Hospital, food and water laboratories ask our dealers for a benchtop constant-temperature incubator for culture dishes and flasks, heated only.
We expect to sell 2,000 a year at a middle price: cost matters, but not more than years of daily use.

1. Chamber of at least 110 litres, with two shelves that can be set at different heights in steps of 40 mm or less.
2. Each shelf carries 12 kg, and can be drawn out 200 mm loaded without tipping.
3. Holds any setting from 5 K above the room to 60 °C. At 37 °C, no place on a shelf is more than 1 K off the setting.
4. Plates stay in for up to five days, so the agar must dry slowly.
5. Users can look at the load without letting the warm air out. Otherwise the load stays dark.
6. With everything shut and the mains lead unplugged: at most 720 mm wide, 750 deep and 950 high. At most 70 kg, for two people to lift.
7. Whatever closes the front works with one gloved hand, at 50 N or 1 N m at most, and its outermost part swings at least 170° out of the way.
8. It doesn't tip with everything open, both loaded shelves drawn 200 mm and 50 N pressing down on an open edge.
9. Shelves, and whatever catches spills below them, come out without tools and stand a 121 °C autoclave. The chamber is wiped with 70% ethanol. Condensate stays off the bench.
10. A closable port in the top passes a reference thermometer of 12 mm.
11. 230 V, 50 Hz, through a detachable lead to IEC 60320 (C13). IEC 61010-1 and 61010-2-010 apply. If the control fails, the chamber stays below 85 °C.
12. We make laboratory equipment. We have machining, sheet metal, welding, finishing and electronics assembly, and regular suppliers of castings, forgings, mouldings, rubber, glass, wire goods, springs, extrusions and standard parts.

## Design

**Still air, warm walls**

The agar must dry slowly, yet the shelves must be even to 1 K. Those two needs pull against each other. A fan would even out the air and dry the plates, so I do without one. A water jacket is even and still, but 25 mm of water round the five closed walls, 1.24 m², is 31 kg. On a cabinet of 62.5 kg that makes 93.5, against a limit of 70. I choose a silicone heating mat, bonded outside the chamber's floor and sides. It is 370 x 1440 mm and 400 W, or 0.075 W/cm², so there is no hot element for spills to reach. A V-shaped floor plate with 60 slots spreads the air that rises from the floor.

The chamber is 456 wide, 568 high and 480 deep: 124 litres. Round it go 50 mm polyisocyanurate boards. With the walls 60 K above the room they lose 0.025 x 1.24 / 0.05 x 60 = 37 W. Half the thickness would double that, and in still air more heat flow means larger differences. The rest of the 400 W is for warming the load: 10 kg of watery culture from 20 to 37 °C takes 10 x 4.2 x 17 = 714 kJ, half an hour at full power, and longer in practice, since still air passes the heat on slowly.

**Looking in without letting the air out**

One door with a double-glazed window would be simpler. At 40 K it loses about 2.8 x 0.26 x 40 = 29 W, where 25 mm of foam loses 10, and it leaves the load in the light. So there are two doors: a glass pane that seals the chamber, and an insulated outer door over it.

The pane is 5 mm toughened glass, 502 x 600 mm, and weighs 0.502 x 0.600 x 0.005 x 2500 = 3.8 kg. Its holes are drilled before toughening and stay at least 10 mm, two thicknesses, from the edge. Shoes of glass-filled nylon clamp its hinge corners through silicone pads, and their 6 mm pins turn in two zinc brackets. The chamber's silicone gasket stands 12 mm off the front frame and the shut pane 10, which leaves a 2 mm squeeze. Gasket, brackets and latch keeper all seat on that frame, so the squeeze doesn't depend on where the liner ends up. The liner itself stays 3 mm clear of the frame, which keeps its heat out of the case. A quarter turn of a knob brings a tongue up a ramp and pulls the pane in.

The outer door needs no latch. Magnet strips in its gasket hold it to the steel frame. It turns on two 14.9 mm pins in plastic bushes. The door weighs about 8 kg; with 50 N on its free edge the bushes see (78 x 301 + 50 x 615) / 733 = 74 N sideways, under 0.5 MPa. A screw under the door meets the lower hinge at 200°, with the skin still about 6 mm from the cabinet's corner.

The controls need a place too. A fixed panel as tall as this one, 165 mm, above the doors would bring the height to 1,012 mm; even a 100 mm strip would leave only 3 mm under the limit. I put the controls in the outer door and lead the cable through the lower hinge pin, which has a 12 mm bore. There it only twists.

**A shelf that can be drawn and boiled**

Telescopic slides would carry a drawn shelf well, but their grease doesn't survive an autoclave or ethanol. Instead each shelf's raised side rods run between a rail's ledge and a hem 1 mm above them, and the hem holds the rear down. The rails hook without tools into uprights with holes every 30 mm.

Pushed in, 12 kg puts 6.2 N on each of the 19 wires: 6.2 x 449 / 8 / 4.2 = 83 MPa, against a proof stress of about 200 for soft 304. Drawn 200 mm, the front hangs 220 mm ahead of the rails. A 6 mm side rod would then see 29.4 x 220 / 21.2 = 305 MPa. With 50 N on a corner of the shelf too, (29.4 + 50) x 220 / 21.2 = 824 MPa would bend it and spill the load, so the rod is 8 mm: 79.4 x 220 / 50.3 = 347 MPa. That is still too much for soft 304, so the wire is ordered bright-drawn, to a proof stress of at least 500.

Pulled much further, a shelf would leave its rails, and 12 kg could fall on someone. So a stop, laser-cut from the same 4 mm 304 as the upper hinge, hangs in a notch of each shelf's left rail and catches the shelf's rear at 205 mm. One hand lifts it out while the other holds the shelf. It is loose, so it protects only if it is put back.

A large spill runs through the floor plate's slots or off its ends. A loose tray of 1 mm 304 on the chamber floor catches it, and holds 392 x 468 x 14 mm = 2.6 litres up to its front rim. Its rear rim stands up behind the floor plate's end, so the plate is taken out first.

**What 2,000 a year pays for**

The case, door skin, base, chamber and floor tray are laser-cut, bent and welded, with no dedicated tools. The case is coated 1 mm steel; the chamber is 304, with 30 mm corner radii for wiping. The uprights and the vented rear panel have many like holes, so they go to the turret punch. Shelves are bent and resistance-welded wire. The handle, bezel, latch and shoes repay injection moulds, which want even walls and draft. The door's big inner skin doesn't, so it is vacuum-formed in ABS with sloped walls. The gaskets are extruded. The chamber's has moulded corners to follow the liner's radius; the door's is mitred and welded.

The main bought parts are the mat, the Pt100 probe, the C14 inlet with switch and fuse, the feet, bushes and fasteners, and a 75 °C manual-reset cut-out. The cut-out sits high on the unheated back wall, where it follows the air. The mat has its own 110 °C thermostat.

**Building it**

The case is welded and coated first, then gets feet, inlet and power board. The chamber is built apart with its mat and boards. The jacket is 561 mm wide and slides in from behind between flanges 590 mm apart; four stands are then screwed down from below. Next come the chamber gasket and the vent. The pane drops into its lower bracket, and the upper bracket traps it. The outer door goes on the lower pin, and the upper hinge is set in its slots until the door lies flat. Trough, rear panel, uprights, rails, floor tray, floor plate, shelves and their stops finish it.

**Against the brief**

1. Volume and shelf steps: met, 124 litres and 30 mm.
2. Shelf load: met pushed in. Drawn 200 mm the hem stops it tipping; the 8 mm rods, at 347 MPa, are to be tested with the 50 N on a corner. At 205 mm the stop holds the shelf; with the stop lifted out, the user must. That hazard stays open: the stop has to be made captive, or the buyer asked whether a warning will do.
3. Range and evenness: to be tested, with the floor tray in place. The 1 K is the main risk of leaving out the fan.
4. Drying: to be tested; nothing drives the air.
5. Looking in, and darkness: met.
6. Size: met, about 650 wide over handle and switch, 644 deep over bezel and rear screws, and 847 high over the hinge cover. Mass: met by estimate, 62.5 kg.
7. Swing: met, 200°. Forces: to be tested. I estimate 28 N for the magnets, 25 N to press the pane home and up to 0.43 N m for the latch.
8. Tipping: met by estimate. About the front feet, the doors and the 50 N make 8 x 0.31 + 4 x 0.23 + 5.1 x 0.62 = 6.6 kg m, against 50 x 0.28 = 14. The drawn shelves' loads still lie behind those feet. With the outer door straight out to the side, the sum about the right-hand feet is much the same, about 6 against 14.
9. Cleaning: met. Shelves, stops, rails, floor plate and floor tray are plain 304 and lift out by hand. The chamber's 304, glass and silicone, and the latch hub's nylon, withstand wiping with 70% ethanol. What runs down the chamber's walls passes the tray and has to be wiped. The uprights need a screwdriver. Condensate: partly missed. With the doors shut it gathers on the outer door's lower gasket, to fall towards the trough when that opens, but a wet pane swung wide drips ahead of the trough. A channel on the pane's inner face must lead that water to the hinge end, over the trough. It has 300 - 284 - 12 = 4 mm between the chamber gasket and the pane's lower edge, clear of glass rest and hinge bracket; whether so low a channel drains has to be tested.
10. Port: met, 14 mm bore.
11. Supply: met, 400 / 230 = 1.7 A through a C14 inlet. The standards: to be tested. The 85 °C limit: probably missed at the heated walls. At full power, 750 W/m² at roughly 10 W/m²K puts them some 75 K above the still air, so they pass 85 before the cut-out trips, and the mat's thermostat allows 110. The mat needs one that opens safely below 85, and then a test.
12. Volume and price: the processes suit 2,000 a year; the cost isn't worked out. Years of daily use: not shown; hinges, latch, gaskets, shelves and the door's twisting lead need endurance tests.

The model that follows has neither the pane's channel nor the lower thermostat yet, and the hazard of the loose stops is open. These hold up its release.

design.py (build123d, millimetres) builds the pieces and their assembly, and ends with product, the parts list, where each made piece names the folder of its shop programs. Its other words: bodies: what moves as one, the first standing still; joins: how the copies of a body hold; joints: a tree, each at 0 in the pose drawn; after: joints that move first; holds_by: the pair that keeps a setting, or hand, or load; lifts_off: kept on by its weight, or free to be pulled out; stops: copies that meet at the end of a range; followers: pushed along until they touch; springs: their two ends; order: each copy with the way it comes from, and how far; show: about six seconds of the product at work; comes_out: pulls right out; along: threaded on before the wire is fixed; pushed: stays until it is moved on; bends: pressed aside as the other moves; carries: the load of its use; yearly: how many are made in a year; spec: the ratings, loads, sizes and flows of such a product; harnesses: wires and cables with their ends, holds and runs, cut to length. Part 1 of 3:

FILE: design.py
"""Benchtop constant-temperature incubator with an inner glass door."""
from math import cos, radians, sin, tan

from build123d import *


# Cabinet: x from its middle, y back from the front frame, z from the bench
WIDTH, DEPTH, HEIGHT = 630, 560, 825
SHEET, THICK_SHEET, PLATE, BACKING = 1, 1.5, 4, 5
SKIRT, DECK = 12, 26.5  # lower edge of the case, top of the base
RETURN = 20  # rear flanges
FRONT, PLINTH_TOP, PLINTH_R = 67, 75, 12  # FRONT: door and plinth stand so far before the frame
FEET = [(x, y) for x in (-280, 280) for y in (-34, 500)]
TROUGH_X, TROUGH_L, TROUGH_W, TROUGH_H, TROUGH_TOP = -22, 566, 62, 20, 82
TROUGH_SCREWS = [(x, TROUGH_TOP - 7) for x in (-245, 225)]
REAR_SCREWS = [(x, z) for x in (-304, 304) for z in (60, 300, 540, 780)]
SLOT_L, SLOT_W, SLOT_PITCH, SLOT_COUNT, SLOT_ROWS = 40, 4, (55, 12), (9, 4), (90, 750)  # rear vents
CLINCH_HOLE = {3: 4.2, 4: 5.4}
PILOT = {2.9: 2.3, 3.5: 2.7, 4.2: 3.2}

# Chamber
ROOM_W, ROOM_H, ROOM_D, ROOM_R, ROOM_Z = 456, 568, 480, 30, 462
FLOOR, CEILING = ROOM_Z - ROOM_H / 2, ROOM_Z + ROOM_H / 2
LIP, SEAL_GAP, SEAL_W, SEAL_H, SEAL_CURL, SEAL_GRIP = 1.5, 4, 12, 12, 4.5, 0.25  # the liner's lip; the gasket, measured from the liner's inside and the frame
SEAL_GROOVE, SHOULDER_W, SHOULDER_T = 3, 7, 1.5  # the gasket's shoulder seats on the frame before the lip reaches the groove's floor
STAND_W, STAND_B, STAND_H, STAND_Y = 394, 40, FLOOR - SHEET - DECK, (35, 455)
STAND_SCREW = 13
STAND_SCREWS = [(s * (STAND_W / 2 + STAND_SCREW), y) for s in (-1, 1) for y in STAND_Y]
UPRIGHT_Y, UPRIGHT_L, UPRIGHT_W, UPRIGHT_D = (45, ROOM_D - 35), ROOM_H - 2 * ROOM_R, 24, 9
UPRIGHT_SCREWS = (222, 710)
HOLE_D, HOLE_PITCH, HOLE_COUNT, FIRST_HOLE = 8, 30, 16, 248
RAIL_X, LEDGE_W, LEDGE_DROP, RAIL_H, HOOK_NECK, HOOK_BARB = ROOM_W / 2 - UPRIGHT_D, 10, 16, 23, 4.2, 1.5
FLOOR_LEDGE, *SHELF_LEDGES = (FIRST_HOLE - LEDGE_DROP + k * HOLE_PITCH for k in (0, 8, 13))
SHELF_W, SHELF_D, SHELF_RISE, SHELF_EAR, SHELF_SLANT, SHELF_BEND = 425, ROOM_D - 31, 18, 17, 70, 8
ROD, BAR, WIRE, WIRE_PITCH, WIRE_COUNT, BAR_L, SET_DOWN = 8, 5, 3.5, 20, 19, 396, 0.045
SHELF_DRAW, STOP_SEAT, STOP_PLAY = 205, 12, 0.4
STOP_Y = ROOM_D - ROD - SHELF_DRAW  # here the stop's rear face meets the rear of a drawn shelf
SHELF_Y, SHELF_KNEE = ROOM_D - (SHELF_D + ROD) / 2, SHELF_W / 2 - SHELF_EAR
SHELF_END = [(SHELF_KNEE - SHELF_RISE / tan(radians(SHELF_SLANT)), ROD / 2 - SHELF_RISE), (SHELF_KNEE, ROD / 2), (SHELF_W / 2, ROD / 2)]
SHELF_HALF = [(x, SHELF_D / 2, z) for x, z in [(0.1, ROD / 2 - SHELF_RISE), *SHELF_END]] + [(x, -SHELF_D / 2, z) for x, z in reversed(SHELF_END)]
SHELF_PATH = SHELF_HALF + [(-x, y, z) for x, y, z in reversed(SHELF_HALF)]
TRAY_W, TRAY_D, TRAY_FRONT, TRAY_SIDE, TRAY_REAR = 392, ROOM_D - 10, 15, 24, 50  # the floor tray's flat width, its depth and the heights of its rims
VEE_W, VEE_D, VEE_DROP, VEE_LIP, VEE_EDGE = 432, SHELF_D + ROD - 2 * SHEET, 30, 14, 6  # it ends at the tray's rear rim
VEE_SLOT, VEE_PITCH, VEE_COUNT, VEE_ROW = (18, 6), 12.5, 15, VEE_D / 2 - 30
LID_Y, LID_D, PORT_R, NYLON_T, SHIM, WAVE_GAP = 320, 64, 20, 1.6, 0.3, 0.6
LID_TURN, LID_STOP, LID_NECK, LID_GRIP = 90, -45, 8, NYLON_T + THICK_SHEET + SHIM + WAVE_GAP
VENT_Y, VENT_D, VENT_BORE, VENT_L, SLEEVE_D, SLEEVE_L = LID_Y + PORT_R, 16, 14, 54, 19, 37
VENT_KNOB_X, VENT_KNOB_D, VENT_KNOB_H, VENT_CROWN, VENT_SPIGOT = -21, 20, 7, 5, 6
PROBE_Z, RING, RING_SQUEEZE = 726, 1.5, 0.3
HEATER_W, HEATER_T, HEATER_TOP, LEADS_AT = 370, 1.5, 680, (50, 415)  # 0.53 m2 of mat at 0.075 W/cm2
CUTOUT_AT, CUTOUT_STUDS = (100, 690), (-12, 12)  # on the unheated wall, where it follows the chamber's air

# Glass door: x as when shut
GLASS_T, GLASS_OFF, GLASS_H, GLASS_EDGE, GLASS_R = 5, 10, 600, -243, 15
GLASS_PIVOT, GLASS_OPEN = (259, -GLASS_OFF - GLASS_T / 2), 100
SHOE_L, SHOE_T, SHOE_REACH, SHOE_WALL, SHOE_PIN, SHOE_HOLES = 62, 12.6, 18, 3.5, 6, [(-13, -34), (-13, -53)]
SHOE_SEAT = SHOE_T / 2 - 0.1  # the drafted cheek at the bolts
PAD, PAD_SQUEEZE, GLASS_SLEEVE, BOLT_BORE = 1, 0.2, 6, 3.2  # silicone keeps shoes, bolts and latch off the glass
BLOCK_H, BLOCK_WALL = 20, 3  # hinge brackets and glass rest
BRACKET_L, BRACKET_W, BRACKET_X, BRACKET_POCKETS = 66, 20, 232, (-23.5, -8, 7.5)
BRACKET_Z = [ROOM_Z + s * (GLASS_H / 2 + SHOE_WALL + BRACKET_W / 2 + play) for s, play in ((-1, 0), (1, 2))]
POST_X, POST_H, POST_L = 269.5, 10, 770
REST_L, REST_W, REST_X, REST_POCKETS = 46, 23, -193, (-10.7, 10.7)
REST_Z = ROOM_Z - GLASS_H / 2 - REST_W / 2 - 1  # the pane clears it until it is leant on
LATCH_X, LATCH_D, HUB_H = -189, 68, 23
KNOB_GAP, KNOB_T, TONGUE, TONGUE_W = 0.5, 4.5, 63, 16
SPINDLE, SPINDLE_TOP, PEG_R = 8, KNOB_GAP + KNOB_T + SHIM + WAVE_GAP, 22
GLASS_HOLES = [(LATCH_X + x, 0, SPINDLE + 1) for x in (0, PEG_R)] + [(GLASS_PIVOT[0] + x, s * (GLASS_H / 2 + y), GLASS_SLEEVE) for s in (-1, 1) for x, y in SHOE_HOLES]
KEEPER_X, KEEPER_L, KEEPER_W, KEEPER_LIP, KEEPER_H, KEEPER_SCREWS = -263, 76, 14, 11, 24.4, (-31, 31)
BLOCK_SCREWS = [(BRACKET_X + x, z) for z in BRACKET_Z for x in BRACKET_POCKETS[::2]] + [(REST_X + x, REST_Z) for x in REST_POCKETS]
FRAME_NUTS = BLOCK_SCREWS + [(KEEPER_X, ROOM_Z + z) for z in KEEPER_SCREWS] + TROUGH_SCREWS

# Outer door: x and y from its middle, z out of its face
DOOR_W, DOOR_H, DOOR_T, DOOR_R, DOOR_FOOT, DOOR_RETURN = 628, 733, 52, 6, 89, 22
DOOR_PIVOT, DOOR_OPEN, DOOR_MOST = (301, -40), 145, 200
HINGE_X, STOP_HEAD, STOP_LEVER = (264, 313), 10, 27  # at DOOR_MOST a screw's head under the door meets the lower hinge's edge
DOOR_STOP = Vector(DOOR_PIVOT) + Vector(HINGE_X[1] + STOP_HEAD / 2 - DOOR_PIVOT[0], STOP_LEVER).rotate(Axis.Z, -DOOR_MOST)
DOOR_DRAINS = [(x, DOOR_PIVOT[1]) for x in (-200, 0, 200)]
PIN_D, PIN_BORE, PIN_L, PIN_LEAD, BUSH_D, BUSH_L, BUSH_FLANGE = 14.9, 12, 20, 0.8, 17, 11, 1
HINGE_TOP = DOOR_FOOT - BUSH_FLANGE
HINGE_SCREWS, COVER_SCREW, HINGE_COVER_H = [(272, 30), (298, 30), (298, 12)], (285, -8), 22
PANEL_T, RECESS, GASKET_FOOT = 2, 25, 1  # the door's liner, and the gasket's foot under its rim
GASKET_X, GASKET_Y, GASKET_W = 298, 345.5, 18  # to its middle line
GASKET_H = FRONT - DOOR_T - GASKET_FOOT - PANEL_T  # its magnets pull it onto the frame, and its bellows take up 1 either way
GASKET_SECTION, *GASKET_ROOMS = [half + [(-y, z) for y, z in reversed(half)] for half in (
    [(3.8, 3.3), (3.8, 0), (9, 0), (9, 4), (5, 6), (9, 8), (8.6, 10), (6.5, GASKET_H)],
    [(4.5, GASKET_H - 3), (4.5, GASKET_H - 0.5)],  # the magnet's pocket
    [(7.6, 4), (3.6, 6), (7.6, 8)])]  # bellows with 0.6 walls
# On its outer side the gasket wraps the liner's rim, which clamps it; its inner side lifts off the screws
GASKET_SECTION[2:3] = [(8, 0), (8, -PANEL_T), (2, -PANEL_T), (2, -PANEL_T - GASKET_FOOT), (9, -PANEL_T - GASKET_FOOT)]
PANEL_SCREWS = [(s * GASKET_X, y) for s in (-1, 1) for y in (-270, -90, 90, 270)] + [(x, s * GASKET_Y) for s in (-1, 1) for x in (-130, 130)]
HANDLE_Y, HANDLE_L, HANDLE_W, HANDLE_H, HANDLE_WRAP = -6, 155, 48, 13, 38
WALL = 2.5  # of the ABS mouldings
GRIP_X = WALL + 0.2 - HANDLE_W / 2
HANDLE_SCREWS = [(GRIP_X, y) for y in (-67, 67)]
BEZEL_Y, BEZEL_W, BEZEL_L, BEZEL_H = 130, 220, 165, 12
WINDOW_Y, WINDOW_W, WINDOW_L, WINDOW_T = 18, 148, 70, 1.5
KEYS, KEY_D, SWITCH_H, KEY_TRAVEL = [(x, -28) for x in (-45, -25, -5, 15)], 10, 9.5, 0.25
OVERLAY_Y, OVERLAY_W, OVERLAY_L, OVERLAY_T = 8, 158, 100, 0.125
RELIEF_D, RELIEF_DEPTH = 18, 0.5  # round each key, where the overlay is free to flex
BEZEL_SCREWS = [(x, y) for x in (-60, 60) for y in (-62, 62)]
BOARD_T, CONTROL_SIZE, CONTROL_TOP = 1.6, (130, 90), -0.5
CONTROL_HOLES, CONTROL_PLUG = [(x, y) for x in (-57, 57) for y in (-38, 38)] + [(-15, -38)], (44, -17)
COVER_Y, COVER_W, COVER_L, COVER_H = 122, 225, 195, 12
COVER_SCREWS, RIVET_NUT, RIVET_FLANGE = [(x, y) for x in (-99, 99) for y in (-82, 82)], 6, 1
PANEL_WINDOW = (COVER_W - 50, COVER_L - 50)

# Insulating slabs: width, length, thickness and windows (x, y, width, length)
LAGGING, LAG_D, LAG_Y, WINDOW_R = 50, ROOM_D - 14, (ROOM_D + 10) / 2, 8
SIDE_LAGGING = (LAG_D, ROOM_H + 2 * (SHEET + LAGGING), LAGGING)
LAG_W = ROOM_W + 2 * (SHEET + HEATER_T)
TOP_LAGGING = (LAG_W, LAG_D, LAGGING, (0, VENT_Y - LAG_Y, 24, 24))
FLOOR_LAGGING = (LAG_W, LAG_D, LAGGING, (LEADS_AT[0], LEADS_AT[1] - LAG_Y, 50, 28), *[(i * LAG_W / 2, k * LAG_D / 2, 108, 92) for i in (-1, 1) for k in (-1, 1)])
BACK_LAGGING = (ROOM_W + 2 * LAGGING, ROOM_H + 2 * LAGGING, LAGGING, (0, PROBE_Z - ROOM_Z, 24, 24), (-CUTOUT_AT[0], CUTOUT_AT[1] - ROOM_Z, 40, 24))
DOOR_LAGGING = (560, 656, RECESS, (0, COVER_Y, COVER_W - 10, COVER_L - 10), (190, 60, 210, 30))

# Electrics
INLET_AT, INLET_SCREWS = (DEPTH - 50, 75), (-20, 20)
ROCKER_AT, ROCKER_TILT, WELL_L, WELL_W, POLES = (0, 14, 2), 9, 19.2, 13, (-3.5, 3.5)  # the inlet's switch; its depths count from the rocker's pivot
BLADE_L, BLADE_W, BLADE_H, BLADE_T, BLADE_TILT, FULCRUM, FULCRUM_R = 16, 3.5, 4.3, 0.4, 12, 12, 0.4
PLUNGER_D, STEM_D, STEM_L, STEM_PLAY, SPRING_L = 2.4, 3.6, 9.5, 0.04, 5.5
NOSE = (FULCRUM * cos(radians(BLADE_TILT)) - FULCRUM_R - BLADE_T - PLUNGER_D / 2) / cos(radians(ROCKER_TILT + BLADE_TILT))  # centre of the plunger's ball end
POWER_AT, POWER_SIZE, POWER_Z = (100, 510), (130, 80), DECK - THICK_SHEET + 10
POWER_HOLES = [(x, y) for x in (-60, 60) for y in (-35, 35)]
POWER_PLUGS = {"J1": (44, 33), "J2": (-21.65, 33), "J3": (2, -33), "J4": (-48, -33), "J5": (-28, -33)}  # pin 1 of mains, heater, door, probe and wall sensor
DOOR_NETS = ["SDA", "GND", "+5V", "HEAT", "GUARD", "SCL"]
PROBE_NETS = ["DRIVE", "SENSE_HI", "SENSE_LO", "GND"]
GROMMET_AT, CLIP_Y, CLIP_REACH, DOOR_CLIP = (108, 45), (70, 215, 360), 10, (240, -16)  # the loom lies between the stands, and the door's lead passes behind the foot's stud
DOOR_PLUG = (165, -25, 45)  # under the trough
TIE_X, TIE_Y = 296, (10, -110, -230)  # in the door's rim
PANEL_TAB, TAB_L = (190, 58), 10
BASE_STUDS, STAND_STUD_Z, DOOR_STUD = [(238, 540), (175, -48)], 105, (78, 110)

LOW = (Align.CENTER, Align.CENTER, Align.MIN)
HIGH = (Align.CENTER, Align.CENTER, Align.MAX)
CUT = Mode.SUBTRACT


def bent(t, r, *corners):
    """Section of bent sheet: one face runs through the corners, the metal lies to its left; r inside the bends."""
    face = [Vector(c) for c in corners]
    left = [(b - a).normalized().rotate(Axis.Z, 90) for a, b in zip(face, face[1:])]
    back = [p + (m + n) * t / (1 + m.dot(n)) for p, m, n in zip(face, [left[0], *left], [*left, left[-1]])]
    with BuildSketch() as section:
        Polygon(*face, *reversed(back), align=None)
        for k, radius in enumerate(r if isinstance(r, tuple) else [r] * (len(face) - 2), 1):
            inside, outside = (back[k], face[k]) if left[k - 1].cross(left[k]).Z > 0 else (face[k], back[k])
            fillet(section.vertices().sort_by_distance(inside)[0], radius)
            fillet(section.vertices().sort_by_distance(outside)[0], radius + t)
    return section.sketch


def curl(r, t):
    """The upper half of a ring."""
    with BuildSketch() as half:
        Circle(r)
        Circle(r - t, mode=CUT)
        Rectangle(2 * r, r, align=(Align.CENTER, Align.MAX), mode=CUT)
    return half.sketch


def tray(length, width, height, t, notch):
    """A sheet with four flanges bent up, which end a notch short of the corners."""
    with BuildPart() as pan:
        for plane, a, b in ((Plane.XZ, length / 2, width / 2), (Plane.YZ, width / 2, length / 2)):
            with BuildSketch(plane):
                add(bent(t, t, (-a, height), (-a, 0), (a, 0), (a, height)))
            extrude(amount=b - notch, both=True)
    return pan.part


def hat(width, height, brim, length):
    """A top-hat section along y, its brims on z = 0."""
    a = width / 2
    with BuildPart() as section:
        with BuildSketch(Plane.XZ):
            add(bent(SHEET, SHEET, (a + brim, SHEET), (a, SHEET), (a, height), (-a, height), (-a, SHEET), (-a - brim, SHEET)))
        extrude(amount=length / 2, both=True)
    return section.part


def holes(points, d):
    with BuildSketch() as pattern:
        with Locations(*points):
            Circle(d / 2)
    return pattern.sketch


def make_case():
    """Front frame and both sides; the sides reach down over the base."""
    a = WIDTH / 2
    with BuildPart() as case:
        with BuildSketch(Plane.XY.offset(SKIRT)):
            add(bent(SHEET, SHEET, (RETURN - a, DEPTH), (-a, DEPTH), (-a, 0), (a, 0), (a, DEPTH), (a - RETURN, DEPTH)))
        extrude(amount=HEIGHT - SKIRT)
        Box(WIDTH, 7, DECK, align=LOW, mode=CUT)
        with BuildSketch(Plane.XZ):
            with Locations((0, ROOM_Z)):
                RectangleRounded(ROOM_W + 2 * SEAL_GAP, ROOM_H + 2 * SEAL_GAP, ROOM_R + SEAL_GAP)
            add(holes(FRAME_NUTS, CLINCH_HOLE[4]))
            add(holes([GROMMET_AT], 12))
        extrude(amount=-SHEET, mode=CUT)
        with BuildSketch(Plane.XZ.offset(-DEPTH)):
            add(holes(REAR_SCREWS, PILOT[4.2]))
        extrude(amount=SHEET, mode=CUT)
        with BuildSketch(Plane.YZ.offset(a)):  # IEC 60320 C14 inlet with switch
            with Locations(INLET_AT):
                RectangleRounded(27.5, 47.5, 1.5)
            add(holes([(INLET_AT[0] + y, INLET_AT[1]) for y in INLET_SCREWS], 3.4))
        extrude(amount=-SHEET, mode=CUT)
    return case.part


def make_roof():
    """Its rear flange laps over the rear panel, so that spills run off outside."""
    a, eave = WIDTH / 2 - SHEET, DEPTH + 2.5
    with BuildPart() as roof:
        with BuildSketch(Plane.XZ.offset(-3.5)):
            add(bent(SHEET, SHEET, (a, -15), (a, 0), (-a, 0), (-a, -15)))
        extrude(amount=5.5 - DEPTH)
        for half, *corners in ((a - 2.5, (10, 0), (SHEET, 0), (SHEET, -15)), (WIDTH / 2 - RETURN - 0.5, (eave, -10), (eave, 0), (DEPTH - 10, 0))):
            with BuildSketch(Plane.YZ):
                add(bent(SHEET, SHEET, *corners))
            extrude(amount=half, both=True)
        with BuildSketch():
            add(holes([(0, VENT_Y)], SLEEVE_D))
            add(holes([(0, LID_Y)], 6.2))
            add(holes(HINGE_SCREWS, 5.5))
        extrude(amount=-SHEET, mode=CUT)
    return roof.part


def make_base():
    """Reaches forward under the plinth; z = 0 is its top."""
    with BuildPart() as base:
        with Locations(Location((0, (DEPTH - FRONT) / 2, 0), (180, 0, 0))):
            add(tray(WIDTH - 2 * SHEET, DEPTH + FRONT - 2 * SHEET, DECK - SKIRT, THICK_SHEET, PLINTH_R))
        with BuildSketch():
            add(holes(FEET, 9))
            add(holes(STAND_SCREWS, 4.5))
            add(holes([(POWER_AT[0] + x, POWER_AT[1] + y) for x, y in POWER_HOLES], CLINCH_HOLE[3]))
            add(holes([clip * Pos(CLIP_REACH, 0, -DECK) for clip in CLIPS], PILOT[4.2]))
        extrude(amount=-THICK_SHEET, mode=CUT)
    return base.part


def make_plinth():
    a = WIDTH / 2
    with BuildPart() as plinth:
        with BuildSketch():
            add(bent(SHEET, PLINTH_R - SHEET, (-a, 0), (-a, -FRONT), (a, -FRONT), (a, 0)))
        extrude(amount=PLINTH_TOP - SKIRT)
    return plinth.part


def make_lower_hinge():  # an angle welded to frame and base
    with BuildPart() as hinge:
        with BuildSketch(Plane.YZ.offset(HINGE_X[0])):
            add(bent(PLATE, PLATE, (0, DECK - HINGE_TOP), (0, 0), (DOOR_PIVOT[1] - 12, 0)))
        extrude(amount=HINGE_X[1] - HINGE_X[0])
        fillet(hinge.edges().filter_by(Axis.Z).group_by(Axis.Y)[0], 6)
        with Locations(DOOR_PIVOT):
            Hole(PIN_D / 2 + 0.05)
    return hinge.part


def make_upper_hinge():
    with BuildPart() as hinge:
        with BuildSketch() as outline:
            Polygon((262, 42), (262, -4), (291, -52), (312, -52), (312, 42), align=None)
            fillet(outline.vertices(), 6)
            add(holes([DOOR_PIVOT], PIN_D + 0.1), mode=CUT)
            with Locations(*HINGE_SCREWS):  # to set the door flat on the frame
                SlotOverall(9.5, 5.5, rotation=90, mode=CUT)
            add(holes([COVER_SCREW], 4), mode=CUT)
        extrude(amount=PLATE)
    return hinge.part


def make_backing_plate():  # tapped M5 and welded under the roof
    with BuildPart() as plate:
        with BuildSketch():
            with Locations((280, 32)):
                RectangleRounded(60, 56, 3)
            add(holes(HINGE_SCREWS, 5), mode=CUT)
        extrude(amount=-BACKING)
    return plate.part


def make_pivot_block():  # tapped M6 for the vent's lid
    with BuildPart() as block:
        with BuildSketch():
            RectangleRounded(28, 16, 2)
            Circle(3, mode=CUT)
        extrude(amount=-BACKING)
    return block.part


def make_base_rib():  # stiffens the base under the stands
    return hat(30, 12, 10, WIDTH - 10)


def make_hinge_post():  # stiffens the frame behind the hinges
    return hat(30, POST_H, 10, POST_L)


def make_hinge_pin():  # hollow for the door's cable with its plug
    with BuildPart() as pin:
        Cylinder(PIN_D / 2, PIN_L, align=LOW)
        chamfer(pin.edges().sort_by(Axis.Z)[-1], PIN_LEAD)
        Hole(PIN_BORE / 2)
    return pin.part


def make_hinge_cover():
    with BuildPart() as cover:
        with BuildSketch() as outline:
            Polygon((-28, 56), (-28, 2), (2, -49), (31, -49), (31, 56), align=None)
            fillet(outline.vertices(), 10)
        extrude(amount=HINGE_COVER_H, taper=10)
        chamfer(cover.edges().group_by(Axis.Z)[-1], 2)
        with BuildSketch():
            offset(outline.sketch, -WALL)
        extrude(amount=HINGE_COVER_H - WALL, taper=10, mode=CUT)
        fillet(cover.edges(Select.LAST).group_by(Axis.Z)[-1], 1)
        with Locations((0, 0, PLATE)):  # screw well
            Cone(6.5, 7, HINGE_COVER_H - PLATE - WALL, align=LOW)
        with Locations((0, 0, PLATE + WALL)):
            Cone(4.5, 5, HINGE_COVER_H, align=LOW, mode=CUT)
        Hole(2.25)
    return cover.part


def make_rear_panel():
    with BuildPart() as panel:
        with BuildSketch():
            with Locations((0, SKIRT)):
                Rectangle(WIDTH - 4, HEIGHT - SKIRT - 3, align=(Align.CENTER, Align.MIN))
            add(holes(REAR_SCREWS, 5), mode=CUT)
            with Locations(*[(0, z) for z in SLOT_ROWS]), GridLocations(*SLOT_PITCH, *SLOT_COUNT):
                SlotOverall(SLOT_L, SLOT_W, mode=CUT)
        extrude(amount=SHEET)
    return panel.part


def make_trough():
    """Catches what drips off the glass."""
    a = TROUGH_W / 2
    with BuildPart() as trough:
        with BuildSketch(Plane.YZ):
            add(bent(SHEET, SHEET, (-a, TROUGH_H), (-a, 0), (a, 0), (a, TROUGH_H)))
        extrude(amount=TROUGH_L / 2, both=True)
        with BuildSketch(Plane.XZ):
            add(holes([(x - TROUGH_X, z - TROUGH_TOP + TROUGH_H) for x, z in TROUGH_SCREWS], 5))
        extrude(amount=-TROUGH_W, mode=CUT)
    return trough.part


def make_trough_end():  # shuts the trough and reaches down to the base
    with BuildPart() as end:
        with BuildSketch():
            RectangleRounded(TROUGH_W, TROUGH_TOP - DECK, 0.5, align=(Align.CENTER, Align.MIN))
            Circle(22, mode=CUT)  # arch over the door's lead
        extrude(amount=SHEET)
    return end.part


def make_liner():
    """Floor, walls and ceiling about the chamber's middle, with a welded seam along the floor."""
    a, b = ROOM_W / 2, ROOM_H / 2
    with BuildPart() as liner:
        with BuildSketch(Plane.XZ.offset(LIP)):
            add(bent(SHEET, ROOM_R, (-0.1, -b), (-a, -b), (-a, b), (a, b), (a, -b), (0.1, -b)))
        extrude(amount=-LIP - ROOM_D)
        with Locations((0, VENT_Y)):
            Cylinder(VENT_D / 2 + 0.05, ROOM_H, align=LOW, mode=CUT)
    return liner.part


def make_liner_back():
    with BuildPart() as back:
        with BuildSketch():
            RectangleRounded(ROOM_W + 10, ROOM_H + 10, ROOM_R + 5)
            add(holes([(0, PROBE_Z - ROOM_Z)], 13.5), mode=CUT)  # G1/4 probe
        extrude(amount=SHEET)
    return back.part


def make_stand():  # a Z that carries a corner of the liner on the base
    with BuildPart() as stand:
        with BuildSketch(Plane.XZ):
            add(bent(THICK_SHEET, THICK_SHEET, (23, THICK_SHEET), (0, THICK_SHEET), (0, STAND_H), (-18, STAND_H)))
        extrude(amount=STAND_B / 2, both=True)
        with Locations((STAND_SCREW, 0)):
            Hole(PILOT[4.2] / 2)
    return stand.part


def make_upright():
    with BuildPart() as upright:
        add(hat(UPRIGHT_W, UPRIGHT_D, 12, UPRIGHT_L))
        with Locations(*[(0, FIRST_HOLE - ROOM_Z + k * HOLE_PITCH) for k in range(HOLE_COUNT)]):
            Hole(HOLE_D / 2)
        with Locations(*[(0, z - ROOM_Z) for z in UPRIGHT_SCREWS]):
            Hole(2.25)
    return upright.part


def make_rail():  # the hook at each end catches behind its hole when pressed down and when lifted
    """x from the uprights' face into the chamber, z from the ledge. Its hem ends just over the shelf's side rod, so that a drawn shelf can't tip."""
    t = THICK_SHEET
    end, seat, hem = (UPRIGHT_Y[1] - UPRIGHT_Y[0] + t) / 2, LEDGE_DROP - HOLE_D / 2 + 0.15, (2 * t, RAIL_H - 2 * t)
    with BuildPart() as rail:
        with BuildSketch(Plane.XZ):
            add(bent(t, t, (0, hem[1]), (0, -t), (LEDGE_W, -t)))
            with Locations(hem):
                add(curl(2 * t, t))
            with Locations((3 * t, ROD + 1)):
                Rectangle(t, hem[1] - ROD - 1, align=Align.MIN)
        extrude(amount=end - 4, both=True)
        with BuildSketch(Plane.XY.offset(seat)):
            add(bent(t, t, (-7, -end), (t, -end), (t, end), (-7, end)))
        extrude(amount=HOOK_NECK)
        with Locations(*[(-4.25, s * (end - t / 2), seat + HOOK_NECK / 2) for s in (-1, 1)]):
            Box(5.5, t, HOOK_NECK + 2 * HOOK_BARB)
        with Locations((0, STOP_Y - PLATE / 2 - sum(UPRIGHT_Y) / 2, STOP_SEAT)):  # notch for the shelf's stop, used on the left
            Box(14, PLATE + STOP_PLAY, RAIL_H, align=LOW, mode=CUT)
    return rail.part


def make_shelf_stop():
    """Hangs in the rail's notch by a tooth between web and hem; its nose reaches down inside the shelf's side rod. x and y are the rail's x and z."""
    t, seat = THICK_SHEET, STOP_SEAT
    with BuildPart() as stop:
        with BuildSketch() as outline:
            Polygon((-6, seat), (t + 0.4, seat), (t + 0.4, ROD + 1.6), (3 * t - 0.4, ROD + 1.6), (3 * t - 0.4, seat), (15, seat),
                    (15, 1), (19, 1), (19, seat + 6), (6, seat + 6), (6, seat + 32), (-6, seat + 32), align=None)
            fillet(outline.vertices().group_by(Axis.Y)[-1], 4)
        extrude(amount=PLATE)
    return stop.part


def make_shelf_frame():
    """One rod, drawn to a proof stress of at least 500 MPa and butt-welded at the back; its raised sides lie on z = 0."""
    with BuildPart() as frame:
        with BuildLine() as path:
            FilletPolyline(*SHELF_PATH, radius=SHELF_BEND)
        with BuildSketch(Plane(SHELF_PATH[0], z_dir=(1, 0, 0))):
            Circle(ROD / 2)
        sweep(path=path.line)
    return frame.part


def make_rod(d, length):
    with BuildPart() as rod:
        Cylinder(d / 2, length)
    return rod.part


def make_shelf_bar():
    return make_rod(BAR, BAR_L)


def make_shelf_wire():
    return make_rod(WIRE, SHELF_D + ROD)


def make_floor_plate():
    """Spreads the air that rises from the heated floor; its lips lie on z = 0, and its slopes are turned down at front and back."""
    a, b = VEE_W / 2, VEE_D / 2 - SHEET
    with BuildPart() as plate:
        with BuildSketch(Plane.XZ):
            add(bent(SHEET, SHEET, (-a, 0), (VEE_LIP - a, 0), (0, -VEE_DROP), (a - VEE_LIP, 0), (a, 0)))
        extrude(amount=b - 2 * SHEET, both=True)
        for side in (-1, 1):
            slope = Plane((side * (a - VEE_LIP) / 2, 0, -VEE_DROP / 2), x_dir=(a - VEE_LIP, 0, side * VEE_DROP), z_dir=(-side * VEE_DROP, 0, a - VEE_LIP))
            with BuildSketch(Plane(slope.origin, x_dir=slope.y_dir, z_dir=slope.x_dir)):
                add(bent(SHEET, SHEET, (-b, -VEE_EDGE), (-b, 0), (b, 0), (b, -VEE_EDGE)))
            extrude(amount=(a - VEE_LIP) / 2 - 2, both=True)
            with BuildSketch(slope):
                with GridLocations(VEE_PITCH, 2 * VEE_ROW, VEE_COUNT, 2):
                    SlotOverall(*VEE_SLOT, rotation=90)
            extrude(amount=2 * SHEET, both=True, mode=CUT)
    return plate.part


def make_floor_tray():
    """Lies on the chamber's floor, z = 0, with welded corners; its rear rim stands up behind the floor plate."""
    a, b = TRAY_W / 2, TRAY_W / 2 + TRAY_SIDE
    with BuildPart() as pan:
        with BuildSketch(Plane.XZ):
            add(bent(SHEET, SHEET, (-b, TRAY_SIDE), (-a, 0), (a, 0), (b, TRAY_SIDE)))
        extrude(amount=TRAY_D / 2, both=True)
        with BuildSketch(Plane.XZ.offset(TRAY_D / 2)):
            Polygon((-a, 0), (a, 0), (a + TRAY_FRONT, TRAY_FRONT), (-a - TRAY_FRONT, TRAY_FRONT), align=None)
        extrude(amount=-SHEET)
        with BuildSketch(Plane.XZ.offset(-TRAY_D / 2)):
            Polygon((-a, 0), (a, 0), (b, TRAY_SIDE), (a, TRAY_REAR), (-a, TRAY_REAR), (-b, TRAY_SIDE), align=None)
        extrude(amount=SHEET)
    return pan.part


def lagging(width, length, t, *windows):
    with BuildPart() as slab:
        with BuildSketch():
            Rectangle(width, length)
            for x, y, *size in windows:
                with Locations((x, y)):
                    RectangleRounded(*size, WINDOW_R, mode=CUT)
        extrude(amount=t)
    return slab.part


def make_side_insulation():
    return lagging(*SIDE_LAGGING)


def make_top_insulation():
    return lagging(*TOP_LAGGING)


def make_floor_insulation():
    return lagging(*FLOOR_LAGGING)


def make_back_insulation():
    return lagging(*BACK_LAGGING)


def make_door_insulation():
    return lagging(*DOOR_LAGGING)


def seal_section(grip):
    """The chamber's gasket grips the liner's lip, seats on the frame, and meets the glass with a curled lip that is open to the rear."""
    stem, crown, lip = SEAL_W - 2 * SEAL_CURL, SEAL_H - SEAL_CURL, 1.2
    with BuildSketch() as section:
        Polygon((-2, 5), (-2, -4), (grip, -4), (grip, SEAL_GROOVE), (SHEET - grip, SEAL_GROOVE), (SHEET - grip, -4), (stem + lip, -4),
                (stem + lip, 0), (SHOULDER_W, 0), (SHOULDER_W, SHOULDER_T), (stem + lip, SHOULDER_T), (stem + lip, crown), (stem, crown), (stem, 5), align=None)
        fillet(section.vertices().sort_by_distance((-2, 5))[0], 2.5)
        fillet(section.vertices().sort_by_distance((stem, 5))[0], 0.8)
        with Locations((stem + SEAL_CURL, crown)):
            add(curl(SEAL_CURL, lip))
    return section.sketch


def chamber_gasket(side):
    with BuildPart() as gasket:
        with BuildSketch(Plane.YZ):
            add(seal_section(SEAL_GRIP))
        extrude(amount=side / 2 - ROOM_R, both=True)
    return gasket.part


def make_long_chamber_gasket():
    return chamber_gasket(ROOM_H)


def make_short_chamber_gasket():
    return chamber_gasket(ROOM_W)


def make_gasket_corner():
    with BuildPart() as corner:
        with BuildSketch(Plane.XZ.shift_origin((ROOM_R, 0, 0))):
            add(seal_section(0))
        revolve(axis=Axis.Z, revolution_arc=90)
    return corner.part


def make_vent_tube():  # welded into the ceiling
    return make_ring(VENT_BORE, VENT_D, VENT_L)


def make_vent_sleeve():  # pushed through the roof over the tube; it bends and slides where the two are out of line or warm
    r, bore, top = SLEEVE_D / 2, VENT_D / 2 - 0.2, NYLON_T - 0.2
    with BuildPart() as sleeve:
        with BuildSketch(Plane.XZ):
            Polygon((bore, top), (r + 2, top), (r + 2, 0), (r, 0), (r - 0.2, -SLEEVE_L), (bore + 1, -SLEEVE_L), (bore, 3 - SLEEVE_L), align=None)
        revolve(axis=Axis.Z)
    return sleeve.part


def make_vent_lid():
    """Its knob turns it until the hole lies over the port; a pin in the slot stops it there and when shut."""
    with BuildPart() as lid:
        with BuildSketch():
            Circle(LID_D / 2)
            for x, d in ((0, LID_NECK + 0.3), (PORT_R, VENT_BORE), (VENT_KNOB_X, VENT_SPIGOT + 0.1)):
                add(holes([(x, 0)], d), mode=CUT)
            SlotArc(Edge.make_circle(PORT_R, start_angle=LID_STOP - LID_TURN + 1.4, end_angle=LID_STOP - 1.4), 4, mode=CUT)
        extrude(amount=THICK_SHEET)
    return lid.part


def make_vent_knob():
    with BuildPart() as knob:
        Cylinder(VENT_KNOB_D / 2, VENT_KNOB_H, align=LOW)
        fillet(knob.edges().sort_by(Axis.Z)[-1], VENT_CROWN)
        Cylinder(VENT_SPIGOT / 2, THICK_SHEET, align=HIGH)
    return knob.part


def make_glass_door():
    """x as when shut, z out of its inner face."""
    with BuildPart() as glass:
        with BuildSketch() as pane:
            with Locations((GLASS_EDGE, 0)):
                Rectangle(GLASS_PIVOT[0] - GLASS_EDGE, GLASS_H, align=(Align.MIN, Align.CENTER))
            fillet(pane.vertices().group_by(Axis.X)[0], GLASS_R)
            for x, y, d in GLASS_HOLES:
                add(holes([(x, y)], d), mode=CUT)
        extrude(amount=GLASS_T)
    return glass.part


def make_glass_shoe(sunk=1):
    """Clamps a corner of the pane between two pads; its pin runs along y from the corner.
    It is countersunk on the side sunk (0: as moulded), over which the outer door's gasket slides."""
    with BuildPart() as shoe:
        for reach in (SHOE_WALL, -SHOE_REACH):
            with BuildSketch(Plane.YZ):
                with Locations(((SHOE_WALL - SHOE_L) / 2, 0)):
                    RectangleRounded(SHOE_L + SHOE_WALL, SHOE_T, 2)
            extrude(amount=reach, taper=0.6)
        chamfer(shoe.edges().group_by(Axis.X)[0], 1.5)
        with BuildSketch(Plane.YZ):
            Rectangle(SHOE_L + 5, GLASS_T + 2 * (PAD - PAD_SQUEEZE) - 0.2, align=(Align.MAX, Align.CENTER))
        extrude(amount=-SHOE_REACH, taper=-0.6, mode=CUT)
        with Locations(Location((0, 1, 0), (-90, 0, 0))):
            Cylinder(SHOE_PIN / 2, BRACKET_W + 2, align=LOW)
        if sunk:
            with Locations(*[Location((x, y, sunk * SHOE_SEAT), (90 - 90 * sunk, 0, 0)) for x, y in SHOE_HOLES]):
                CounterSinkHole(1.7, 3.36, counter_sink_angle=90)
    return shoe.part


def make_lower_glass_shoe():
    return make_glass_shoe(sunk=-1)


def make_shoe_pad():
    with BuildPart() as pad:
        with BuildSketch():
            with Locations((-SHOE_REACH / 2, -SHOE_L / 2)):
                RectangleRounded(SHOE_REACH - 0.5, SHOE_L - 2, 1)
            add(holes(SHOE_HOLES, BOLT_BORE), mode=CUT)
        extrude(amount=PAD)
    return pad.part


def make_glass_sleeve():
    return make_ring(BOLT_BORE, GLASS_SLEEVE, GLASS_T)


def pocketed_block(length, width, pockets, pocket_l, screws):
    with BuildPart() as block:
        with BuildSketch():
            RectangleRounded(length, width, 3)
        extrude(amount=BLOCK_H, taper=1)
        fillet(block.edges().group_by(Axis.Z)[-1], 1)
        with BuildSketch(Plane.XY.offset(BLOCK_H)):
            with Locations(*[(x, 0) for x in pockets]):
                RectangleRounded(pocket_l, width - 2 * BLOCK_WALL, 2)
        extrude(amount=BLOCK_WALL - BLOCK_H, taper=1.5, mode=CUT)
        fillet(block.edges(Select.LAST).group_by(Axis.Z)[0], 1)
        with Locations(*[(x, 0) for x in screws]):
            Hole(2.25)
    return block.part


def make_glass_bracket(drilled=True):
    pivot = GLASS_PIVOT[0] - BRACKET_X
    with BuildPart() as bracket:
        add(pocketed_block(BRACKET_L, BRACKET_W, BRACKET_POCKETS, 12.5, BRACKET_POCKETS[::2]))
        with BuildSketch():  # cored from behind
            with Locations((pivot - 3, 0)):
                RectangleRounded(13.5, BRACKET_W - 2 * BLOCK_WALL, 2)
        extrude(amount=BLOCK_H - BLOCK_WALL, taper=1.5, mode=CUT)
        fillet(bracket.edges(Select.LAST).group_by(Axis.Z)[-1], 1)
        if drilled:
            with Locations(Plane.XZ * Pos(pivot, -GLASS_PIVOT[1])):
                Hole(SHOE_PIN / 2 + 0.1)
    return bracket.part


def make_glass_rest():
    return pocketed_block(REST_L, REST_W, REST_POCKETS, 18.5, REST_POCKETS)


def make_keeper():
    """The latch's tongue comes up the ramp under its lip."""
    under, a, b = GLASS_OFF + GLASS_T + KNOB_GAP + KNOB_T, KEEPER_W / 2, KEEPER_L / 2
    with BuildPart() as keeper:
        with BuildSketch() as outline:
            SlotOverall(KEEPER_L, KEEPER_W, rotation=90)
            Rectangle(a + KEEPER_LIP, KEEPER_L - 6, align=(Align.MIN, Align.CENTER))
            fillet(outline.vertices().group_by(Axis.X)[-1], 3)
        extrude(amount=KEEPER_H, taper=1)
        with BuildSketch(Plane.YZ.offset(a)):
            Polygon((-b, 0), (b, 0), (b, under), (-8, under), (-b, under + 3.3), align=None)
        extrude(amount=KEEPER_LIP, mode=CUT)
        draft(keeper.faces().filter_by(Plane.YZ), Plane.XY.offset(under), -0.7)
        with BuildSketch():
            RectangleRounded(9, 53, 1.5)
        extrude(amount=KEEPER_H - BLOCK_WALL, taper=1, mode=CUT)
        fillet(keeper.edges(Select.LAST).group_by(Axis.Z)[-1], 1)
        with Locations(*[(0, y) for y in KEEPER_SCREWS]):
            Cone(2.7, 2.45, KEEPER_H - BLOCK_WALL, align=LOW, mode=CUT)
            Hole(2.25)
    return keeper.part


def make_latch_hub():
    """A closed cap on the pane's inner face. Its spindle bears the knob; its peg keys it to the pane and stops the knob."""
    r, roof = LATCH_D / 2, HUB_H - WALL
    with BuildPart() as hub:
        Cone(r, r - 0.5, HUB_H, align=LOW)
        fillet(hub.edges().sort_by(Axis.Z)[-1], 2.5)
        Cone(r - WALL, r - WALL - 0.5, roof, align=LOW, mode=CUT)
        fillet(hub.edges(Select.LAST).sort_by(Axis.Z)[-1], 1)
        with BuildSketch():  # ribs
            Rectangle(LATCH_D - 4, 1.3)
            Rectangle(1.3, LATCH_D - 4)
        extrude(amount=roof, taper=-0.6)
        for y, proud in ((0, SPINDLE_TOP), (-PEG_R, KNOB_GAP + 1.8)):
            with Locations((0, y, roof)):
                Cone(SPINDLE / 2 - 0.1, SPINDLE / 2 + 0.25, roof + PAD + GLASS_T + proud, rotation=(0, 0, 90), align=HIGH)
                Cone(PILOT[4.2] / 2 + 0.1, PILOT[4.2] / 2 - 0.2, roof + PAD + GLASS_T + proud, align=HIGH, mode=CUT)
    return hub.part


def latch_disc(t):
    with BuildPart() as disc:
        with BuildSketch():
            Circle(LATCH_D / 2)
            add(holes([(0, 0), (0, PEG_R)], SPINDLE + 0.3), mode=CUT)
        extrude(amount=t)
    return disc.part


def make_latch_pad():
    return latch_disc(PAD)


def make_slip_disc():
    return latch_disc(KNOB_GAP)


def make_latch_knob():
    """z out of the glass's outer face; the tongue points to +x."""
    with BuildPart() as knob:
        with BuildSketch(Plane.XY.offset(KNOB_GAP)) as disc:
            Circle(LATCH_D / 2)
            Rectangle(TONGUE, TONGUE_W, align=(Align.MIN, Align.CENTER))
            fillet(disc.vertices(), 5)
        extrude(amount=KNOB_T, taper=2)
        with BuildSketch(Plane.XY.offset(KNOB_GAP + KNOB_T)):  # arched finger bar
            SlotOverall(LATCH_D - 6, 4)
            Circle(11)
        extrude(amount=12, taper=2)
        with BuildSketch(Plane.XZ):
            with Locations((0, KNOB_GAP + KNOB_T)):
                Rectangle(LATCH_D, LATCH_D, align=(Align.CENTER, Align.MIN))
            with Locations((0, -40)):
                Circle(55, mode=CUT)
        extrude(amount=3, both=True, mode=CUT)
        with Locations((0, 0, KNOB_GAP + KNOB_T)):  # well for spring and screw
            Cone(8, 8.3, 12, align=LOW, mode=CUT)
        with Locations((0, 0, KNOB_GAP)):
            Cone(SPINDLE / 2 + 0.15, SPINDLE / 2 + 0.1, KNOB_T, align=LOW, mode=CUT)
        with BuildSketch(Plane.XY.offset(KNOB_GAP)):  # a quarter turn of groove for the hub's peg
            Circle(PEG_R + 4.5)
            Circle(PEG_R - 4.5, mode=CUT)
            with Locations((SPINDLE / 2, -SPINDLE / 2)):
                Rectangle(LATCH_D, LATCH_D, align=(Align.MAX, Align.MIN), mode=Mode.INTERSECT)
        extrude(amount=2.3, taper=2, mode=CUT)
    return knob.part


def make_door_skin():
    a = DOOR_W / 2
    with BuildPart() as skin:
        with BuildSketch(Plane.XZ):
            add(bent(SHEET, (SHEET, DOOR_R, DOOR_R, SHEET), (a - DOOR_RETURN, -DOOR_T), (a, -DOOR_T), (a, 0), (-a, 0), (-a, -DOOR_T), (DOOR_RETURN - a, -DOOR_T)))
        extrude(amount=DOOR_H / 2, both=True)
        with BuildSketch(Plane.XY.shift_origin((0, BEZEL_Y, 0))):
            RectangleRounded(CONTROL_SIZE[0] + 10, CONTROL_SIZE[1] + 10, 3)
            add(holes(BEZEL_SCREWS, 3.2))
        extrude(amount=-SHEET, mode=CUT)
        with BuildSketch(Plane.XY.offset(-DOOR_T)):
            add(holes(PANEL_SCREWS[:8], PILOT[3.5]))
        extrude(amount=SHEET, mode=CUT)
        with BuildSketch(Plane.YZ.offset(-a)):
            add(holes([(HANDLE_Y + y, z) for z, y in HANDLE_SCREWS], 4))
        extrude(amount=SHEET, mode=CUT)
    return skin.part


def make_lower_cap(under=True):
    """Closes the door's lower end, x and y as when shut, z from the door's edge."""
    a, t, back = DOOR_W / 2, THICK_SHEET, DOOR_T - FRONT
    flange = a - DOOR_RETURN - 0.5
    with BuildPart() as cap:
        with BuildSketch() as plate:
            with Locations((0, back - DOOR_T / 2)):
                Rectangle(DOOR_W - 2 * SHEET, DOOR_T - 2 * SHEET)
            fillet(plate.vertices().group_by(Axis.Y)[0], DOOR_R)
            fillet(plate.vertices().group_by(Axis.Y)[-1], SHEET)
            with Locations((0, back)):
                Rectangle(2 * (flange + t), 8, mode=CUT)
        extrude(amount=t)
        with BuildSketch(Plane.YZ):
            add(bent(t, t, (back - 10, 0), (back, 0), (back, 28)))
        extrude(amount=flange, both=True)
        with Locations(DOOR_PIVOT):
            Hole(BUSH_D / 2 + 0.2)
        if under:  # the stop screw; condensate and the buzzer's sound leave by the other holes
            with Locations(DOOR_STOP, *DOOR_DRAINS):
                Hole(3.3)
        with Locations(*[Plane.XZ * Pos(x, DOOR_H / 2 - GASKET_Y) for x, _ in PANEL_SCREWS[8:10]]):
            Hole(PILOT[3.5] / 2)
    return cap.part


def make_upper_cap():
    return make_lower_cap(under=False).mirror(Plane.XY)


def make_bush_plate():  # welded inside each cap, reamed for the bush and tapped M6 for the stop
    with BuildPart() as plate:
        with BuildSketch():
            with Locations((DOOR_W / 2 - 1.5, 1.5 - FRONT)):
                RectangleRounded(70, 42, DOOR_R, align=(Align.MAX, Align.MIN))
            add(holes([DOOR_PIVOT], BUSH_D), mode=CUT)
            add(holes([DOOR_STOP], 6), mode=CUT)
        extrude(amount=PLATE)
    return plate.part


def panel_form(grow, rim=GASKET_W / 2 - 1):
    """The body that the door's liner is drawn over, grown by a thickness."""
    with BuildPart() as form:
        with Locations((0, 0, grow)):
            Box(2 * (GASKET_X + rim), 2 * (GASKET_Y + rim), 10 + grow, align=HIGH)
        with BuildSketch():
            RectangleRounded(2 * (GASKET_X + grow - 11), 2 * (GASKET_Y + grow - 11), 12 + grow)
        extrude(amount=RECESS + grow, taper=6)
        fillet(form.edges().group_by(Axis.Z)[-1], 4 + grow)
        fillet(form.faces().filter_by(Plane.XY).sort_by(Axis.Z)[1].inner_wires()[0].edges(), 3 - grow)
    return form.part


def make_door_liner():
    """The door's liner; z = 0 is the face under the gasket."""
    with BuildPart() as panel:
        add(panel_form(PANEL_T))
        add(panel_form(0), mode=CUT)
        with BuildSketch():
            add(holes(PANEL_SCREWS, 4))
            add(holes([(x, y + COVER_Y) for x, y in COVER_SCREWS], RIVET_NUT))
            with Locations((0, COVER_Y)):
                RectangleRounded(*PANEL_WINDOW, WINDOW_R)
        extrude(amount=RECESS + PANEL_T, mode=CUT)
    return panel.part


def door_gasket(half):
    with BuildPart() as gasket:
        with BuildSketch(Plane.YZ):
            Polygon(*GASKET_SECTION, align=None)
            for room in GASKET_ROOMS:
                Polygon(*room, align=None, mode=CUT)
        extrude(amount=half + GASKET_W, both=True)
        for s in (-1, 1):
            split(bisect_by=Plane((s * half, 0, 0), z_dir=(-s, 1, 0)))
    return gasket.part


def make_long_gasket():
    return door_gasket(GASKET_Y)


def make_short_gasket():
    return door_gasket(GASKET_X)


def make_handle():
    """z out of the door's free edge; a flap lies on the door's face, at x = 0."""
    with BuildPart() as handle:
        with BuildSketch() as outline:
            with Locations((GRIP_X, 0)):
                RectangleRounded(HANDLE_W, HANDLE_L, 5)
        extrude(amount=HANDLE_H, taper=2)
        fillet(handle.edges().group_by(Axis.Z)[-1], 2.5)
        with BuildSketch():
            offset(outline.sketch, -WALL)
            with Locations((GRIP_X, 0)):
                SlotOverall(112 + 2 * WALL, 20 + 2 * WALL, rotation=90, mode=CUT)
            add(holes(HANDLE_SCREWS, 7), mode=CUT)
        extrude(amount=HANDLE_H - WALL, taper=2, mode=CUT)
        fillet(handle.edges(Select.LAST).group_by(Axis.Z)[-1], 0.8)
        with BuildSketch(Plane.XY.offset(WALL)):  # finger pocket
            with Locations((GRIP_X, 0)):
                SlotOverall(112, 20, rotation=90)
        extrude(amount=HANDLE_H, taper=-2, mode=CUT)
        with BuildSketch():
            with Locations((0.2 + WALL / 2, 0)):
                Rectangle(WALL, HANDLE_L - 10)
        extrude(amount=-HANDLE_WRAP, taper=0.6)
        with Locations(*HANDLE_SCREWS):
            Cone(PILOT[3.5] / 2 + 0.1, PILOT[3.5] / 2, HANDLE_H - WALL, align=LOW, mode=CUT)
    return handle.part


def make_bezel():
    floor = BEZEL_H - WINDOW_T
    with BuildPart() as bezel:
        for inset, mode in ((0, Mode.ADD), (WALL, CUT)):
            with BuildSketch():
                Rectangle(BEZEL_W - 2 * inset, BEZEL_L - 2 * inset)
            rim = extrude(amount=3 - 0.6 * inset, taper=2, mode=mode)
            extrude(rim.faces().sort_by(Axis.Z)[-1], amount=BEZEL_H - 3 - 0.4 * inset, taper=60, mode=mode)
        with BuildSketch(Plane.XY.offset(BEZEL_H - WALL)):
            with Locations((0, WINDOW_Y)):
                RectangleRounded(WINDOW_W + 4, WINDOW_L + 4, 3)
        extrude(amount=-WINDOW_T, taper=10)
        for places, end in ((BEZEL_SCREWS, 0), (CONTROL_HOLES, CONTROL_TOP)):
            with Locations(*[(x, y, end) for x, y in places]):
                Cone(2.9, 3.1, BEZEL_H - WALL - end, align=LOW)
                Cylinder(PILOT[2.9] / 2, 8.9, align=LOW, mode=CUT)
        with BuildSketch(Plane.XY.offset(floor)):  # seat of the window
            with Locations((0, WINDOW_Y)):
                RectangleRounded(WINDOW_W + 0.4, WINDOW_L + 0.4, 2)
        extrude(amount=WINDOW_T, taper=-3, mode=CUT)
        with BuildSketch(Plane.XY.offset(BEZEL_H)):  # groove under the keys
            with Locations((0, -48)):
                RectangleRounded(WINDOW_W, 7, 1)
        extrude(amount=-0.8, taper=3, mode=CUT)
        with BuildSketch(Plane.XY.offset(BEZEL_H)):
            add(holes(KEYS, RELIEF_D))
        extrude(amount=-RELIEF_DEPTH, taper=3, mode=CUT)
        with BuildSketch():
            with Locations((0, WINDOW_Y)):
                RectangleRounded(96, 40, 2)
            add(holes(KEYS, KEY_D + 0.6))
        extrude(amount=BEZEL_H, mode=CUT)
    return bezel.part


def make_display_window():
    with BuildPart() as window:
        with BuildSketch():
            RectangleRounded(WINDOW_W, WINDOW_L, 2)
        extrude(amount=WINDOW_T)
    return window.part


def make_overlay():
    """A self-adhesive film that seals window and keys; the keys are pressed through it."""
    with BuildPart() as film:
        with BuildSketch():
            RectangleRounded(OVERLAY_W, OVERLAY_L, 3)
        extrude(amount=OVERLAY_T)
    return film.part


def make_key():
    """Shut in between the bezel and the switch's button, whose top is z = 0."""
    with BuildPart() as key:
        Cone(KEY_D / 2, KEY_D / 2 - 0.1, BEZEL_H - CONTROL_TOP - SWITCH_H, align=LOW)
        fillet(key.edges().sort_by(Axis.Z)[-1], 1)
        Cylinder(KEY_D / 2 + 1, 2, align=HIGH)
        Cylinder(1.9, 2, align=HIGH, mode=CUT)
    return key.part

def make_inner_cover():
    with BuildPart() as cover:
        with BuildSketch() as outline:
            RectangleRounded(COVER_W, COVER_L, 5)
        extrude(amount=COVER_H, taper=3)
        fillet(cover.edges().group_by(Axis.Z)[-1], 2)
        with BuildSketch():
            offset(outline.sketch, -WALL)
        extrude(amount=COVER_H - WALL, taper=3, mode=CUT)
        fillet(cover.edges(Select.LAST).group_by(Axis.Z)[-1], 1)
        with Locations(*[(x, y, RIVET_FLANGE) for x, y in COVER_SCREWS]):
            Cone(4, 4.2, COVER_H - WALL, align=LOW)
            Cone(2.45, 2.33, COVER_H - WALL - RIVET_FLANGE, align=LOW, mode=CUT)
            Hole(2.25)
    return cover.part


def board(size, mounts):
    with BuildPart() as laminate:
        with BuildSketch():
            Rectangle(*size)
            add(holes(mounts, 3.2), mode=CUT)
        extrude(amount=BOARD_T)
    return laminate.part


def make_control_board():
    return board(CONTROL_SIZE, CONTROL_HOLES)


def make_power_board():
    return board(POWER_SIZE, POWER_HOLES)


# Bought parts
def make_screw(d, length):
    """Pan head with a cross recess: ISO 7045, or a tapping screw."""
    head, high = {2.9: (5.5, 2.4), 3: (5.6, 2.4), 3.5: (6.6, 2.9), 4: (8, 3.1), 4.2: (8, 3.5), 5: (9.5, 3.7)}[d]
    with BuildPart() as screw:
        Cylinder(head / 2, high, align=LOW)
        fillet(screw.edges().sort_by(Axis.Z)[-1], high / 2)
        with Locations((0, 0, high)), PolarLocations(0, 2, angular_range=180):
            Box(head / 2, d / 5, high, mode=CUT)
        Cylinder(d / 2, length, align=HIGH)
    return screw.part


def make_sunk_screw(length):
    with BuildPart() as screw:
        Cone(1.5, 3.36, 1.86, align=HIGH)
        Cylinder(1.5, length, align=HIGH)
        with BuildSketch():
            RegularPolygon(1, 6, major_radius=False)
        extrude(amount=-1.2, mode=CUT)
    return screw.part


def make_trough_screw():
    with BuildPart() as screw:
        with BuildSketch():
            RegularPolygon(3.5, 6, major_radius=False)
        extrude(amount=2.8)
        Cylinder(2, 6, align=HIGH)
    return screw.part


def make_stop_screw():
    with BuildPart() as screw:
        Cylinder(STOP_HEAD / 2, 6, align=LOW)
        Cylinder(3, 8, align=HIGH)
        with BuildSketch(Plane.XY.offset(6)):
            RegularPolygon(2.5, 6, major_radius=False)
        extrude(amount=-3.3, mode=CUT)
    return screw.part


def make_lid_screw():
    with BuildPart() as screw:
        with Locations((0, 0, LID_GRIP)):
            Cylinder(6.5, 3.1, align=LOW)
        with Locations((0, 0, LID_GRIP + 3.1)):
            Box(1.6, 13, 3, mode=CUT)
        Cylinder(LID_NECK / 2, LID_GRIP, align=LOW)
        Cylinder(3, 9, align=HIGH)
    return screw.part


def make_nut(d, flats, high):
    with BuildPart() as nut:
        with BuildSketch():
            RegularPolygon(flats / 2, 6, major_radius=False)
            Circle(d / 2, mode=CUT)
        extrude(amount=high)
    return nut.part


def make_ring(bore, d, high):
    with BuildPart() as ring:
        Cylinder(d / 2, high, align=LOW)
        Hole(bore / 2)
    return ring.part


def make_clinch_nut(d, body):
    with BuildPart() as nut:
        Cylinder(body / 2, 2, align=LOW)
        Cylinder(CLINCH_HOLE[d] / 2, 0.9, align=HIGH)
        Hole(d / 2)
    return nut.part


def make_sleeve(bore, d, length, flange, high):
    """Its flange stands on z = 0."""
    with BuildPart() as sleeve:
        Cylinder(flange / 2, high, align=LOW)
        Cylinder(d / 2, length, align=HIGH)
        Hole(bore / 2)
    return sleeve.part


def make_rivet_nut():
    with BuildPart() as nut:
        add(make_sleeve(4, RIVET_NUT - 0.1, 10, 9, RIVET_FLANGE))
        chamfer(nut.faces().sort_by(Axis.Z)[0].edges(), 0.4)
        with Locations((0, 0, -5.5)):
            Cylinder(2.35, 11, align=LOW, mode=CUT)
    return nut.part


def make_weld_stud(d, length):
    with BuildPart() as stud:
        Cylinder(d / 2 + 0.75, 1, align=LOW)
        Cylinder(d / 2, length, align=LOW)
    return stud.part


def make_weld_bush():
    with BuildPart() as bush:
        add(make_weld_stud(6, UPRIGHT_D - SHEET))
        with Locations((0, 0, UPRIGHT_D - SHEET)):
            Hole(2, 6)
    return bush.part


def make_foot():
    with BuildPart() as foot:
        Cone(16.8, 20, DECK - THICK_SHEET, align=HIGH)
        fillet(foot.edges().sort_by(Axis.Z)[0], 2.4)
        Cylinder(4, 23, align=LOW)
    return foot.part
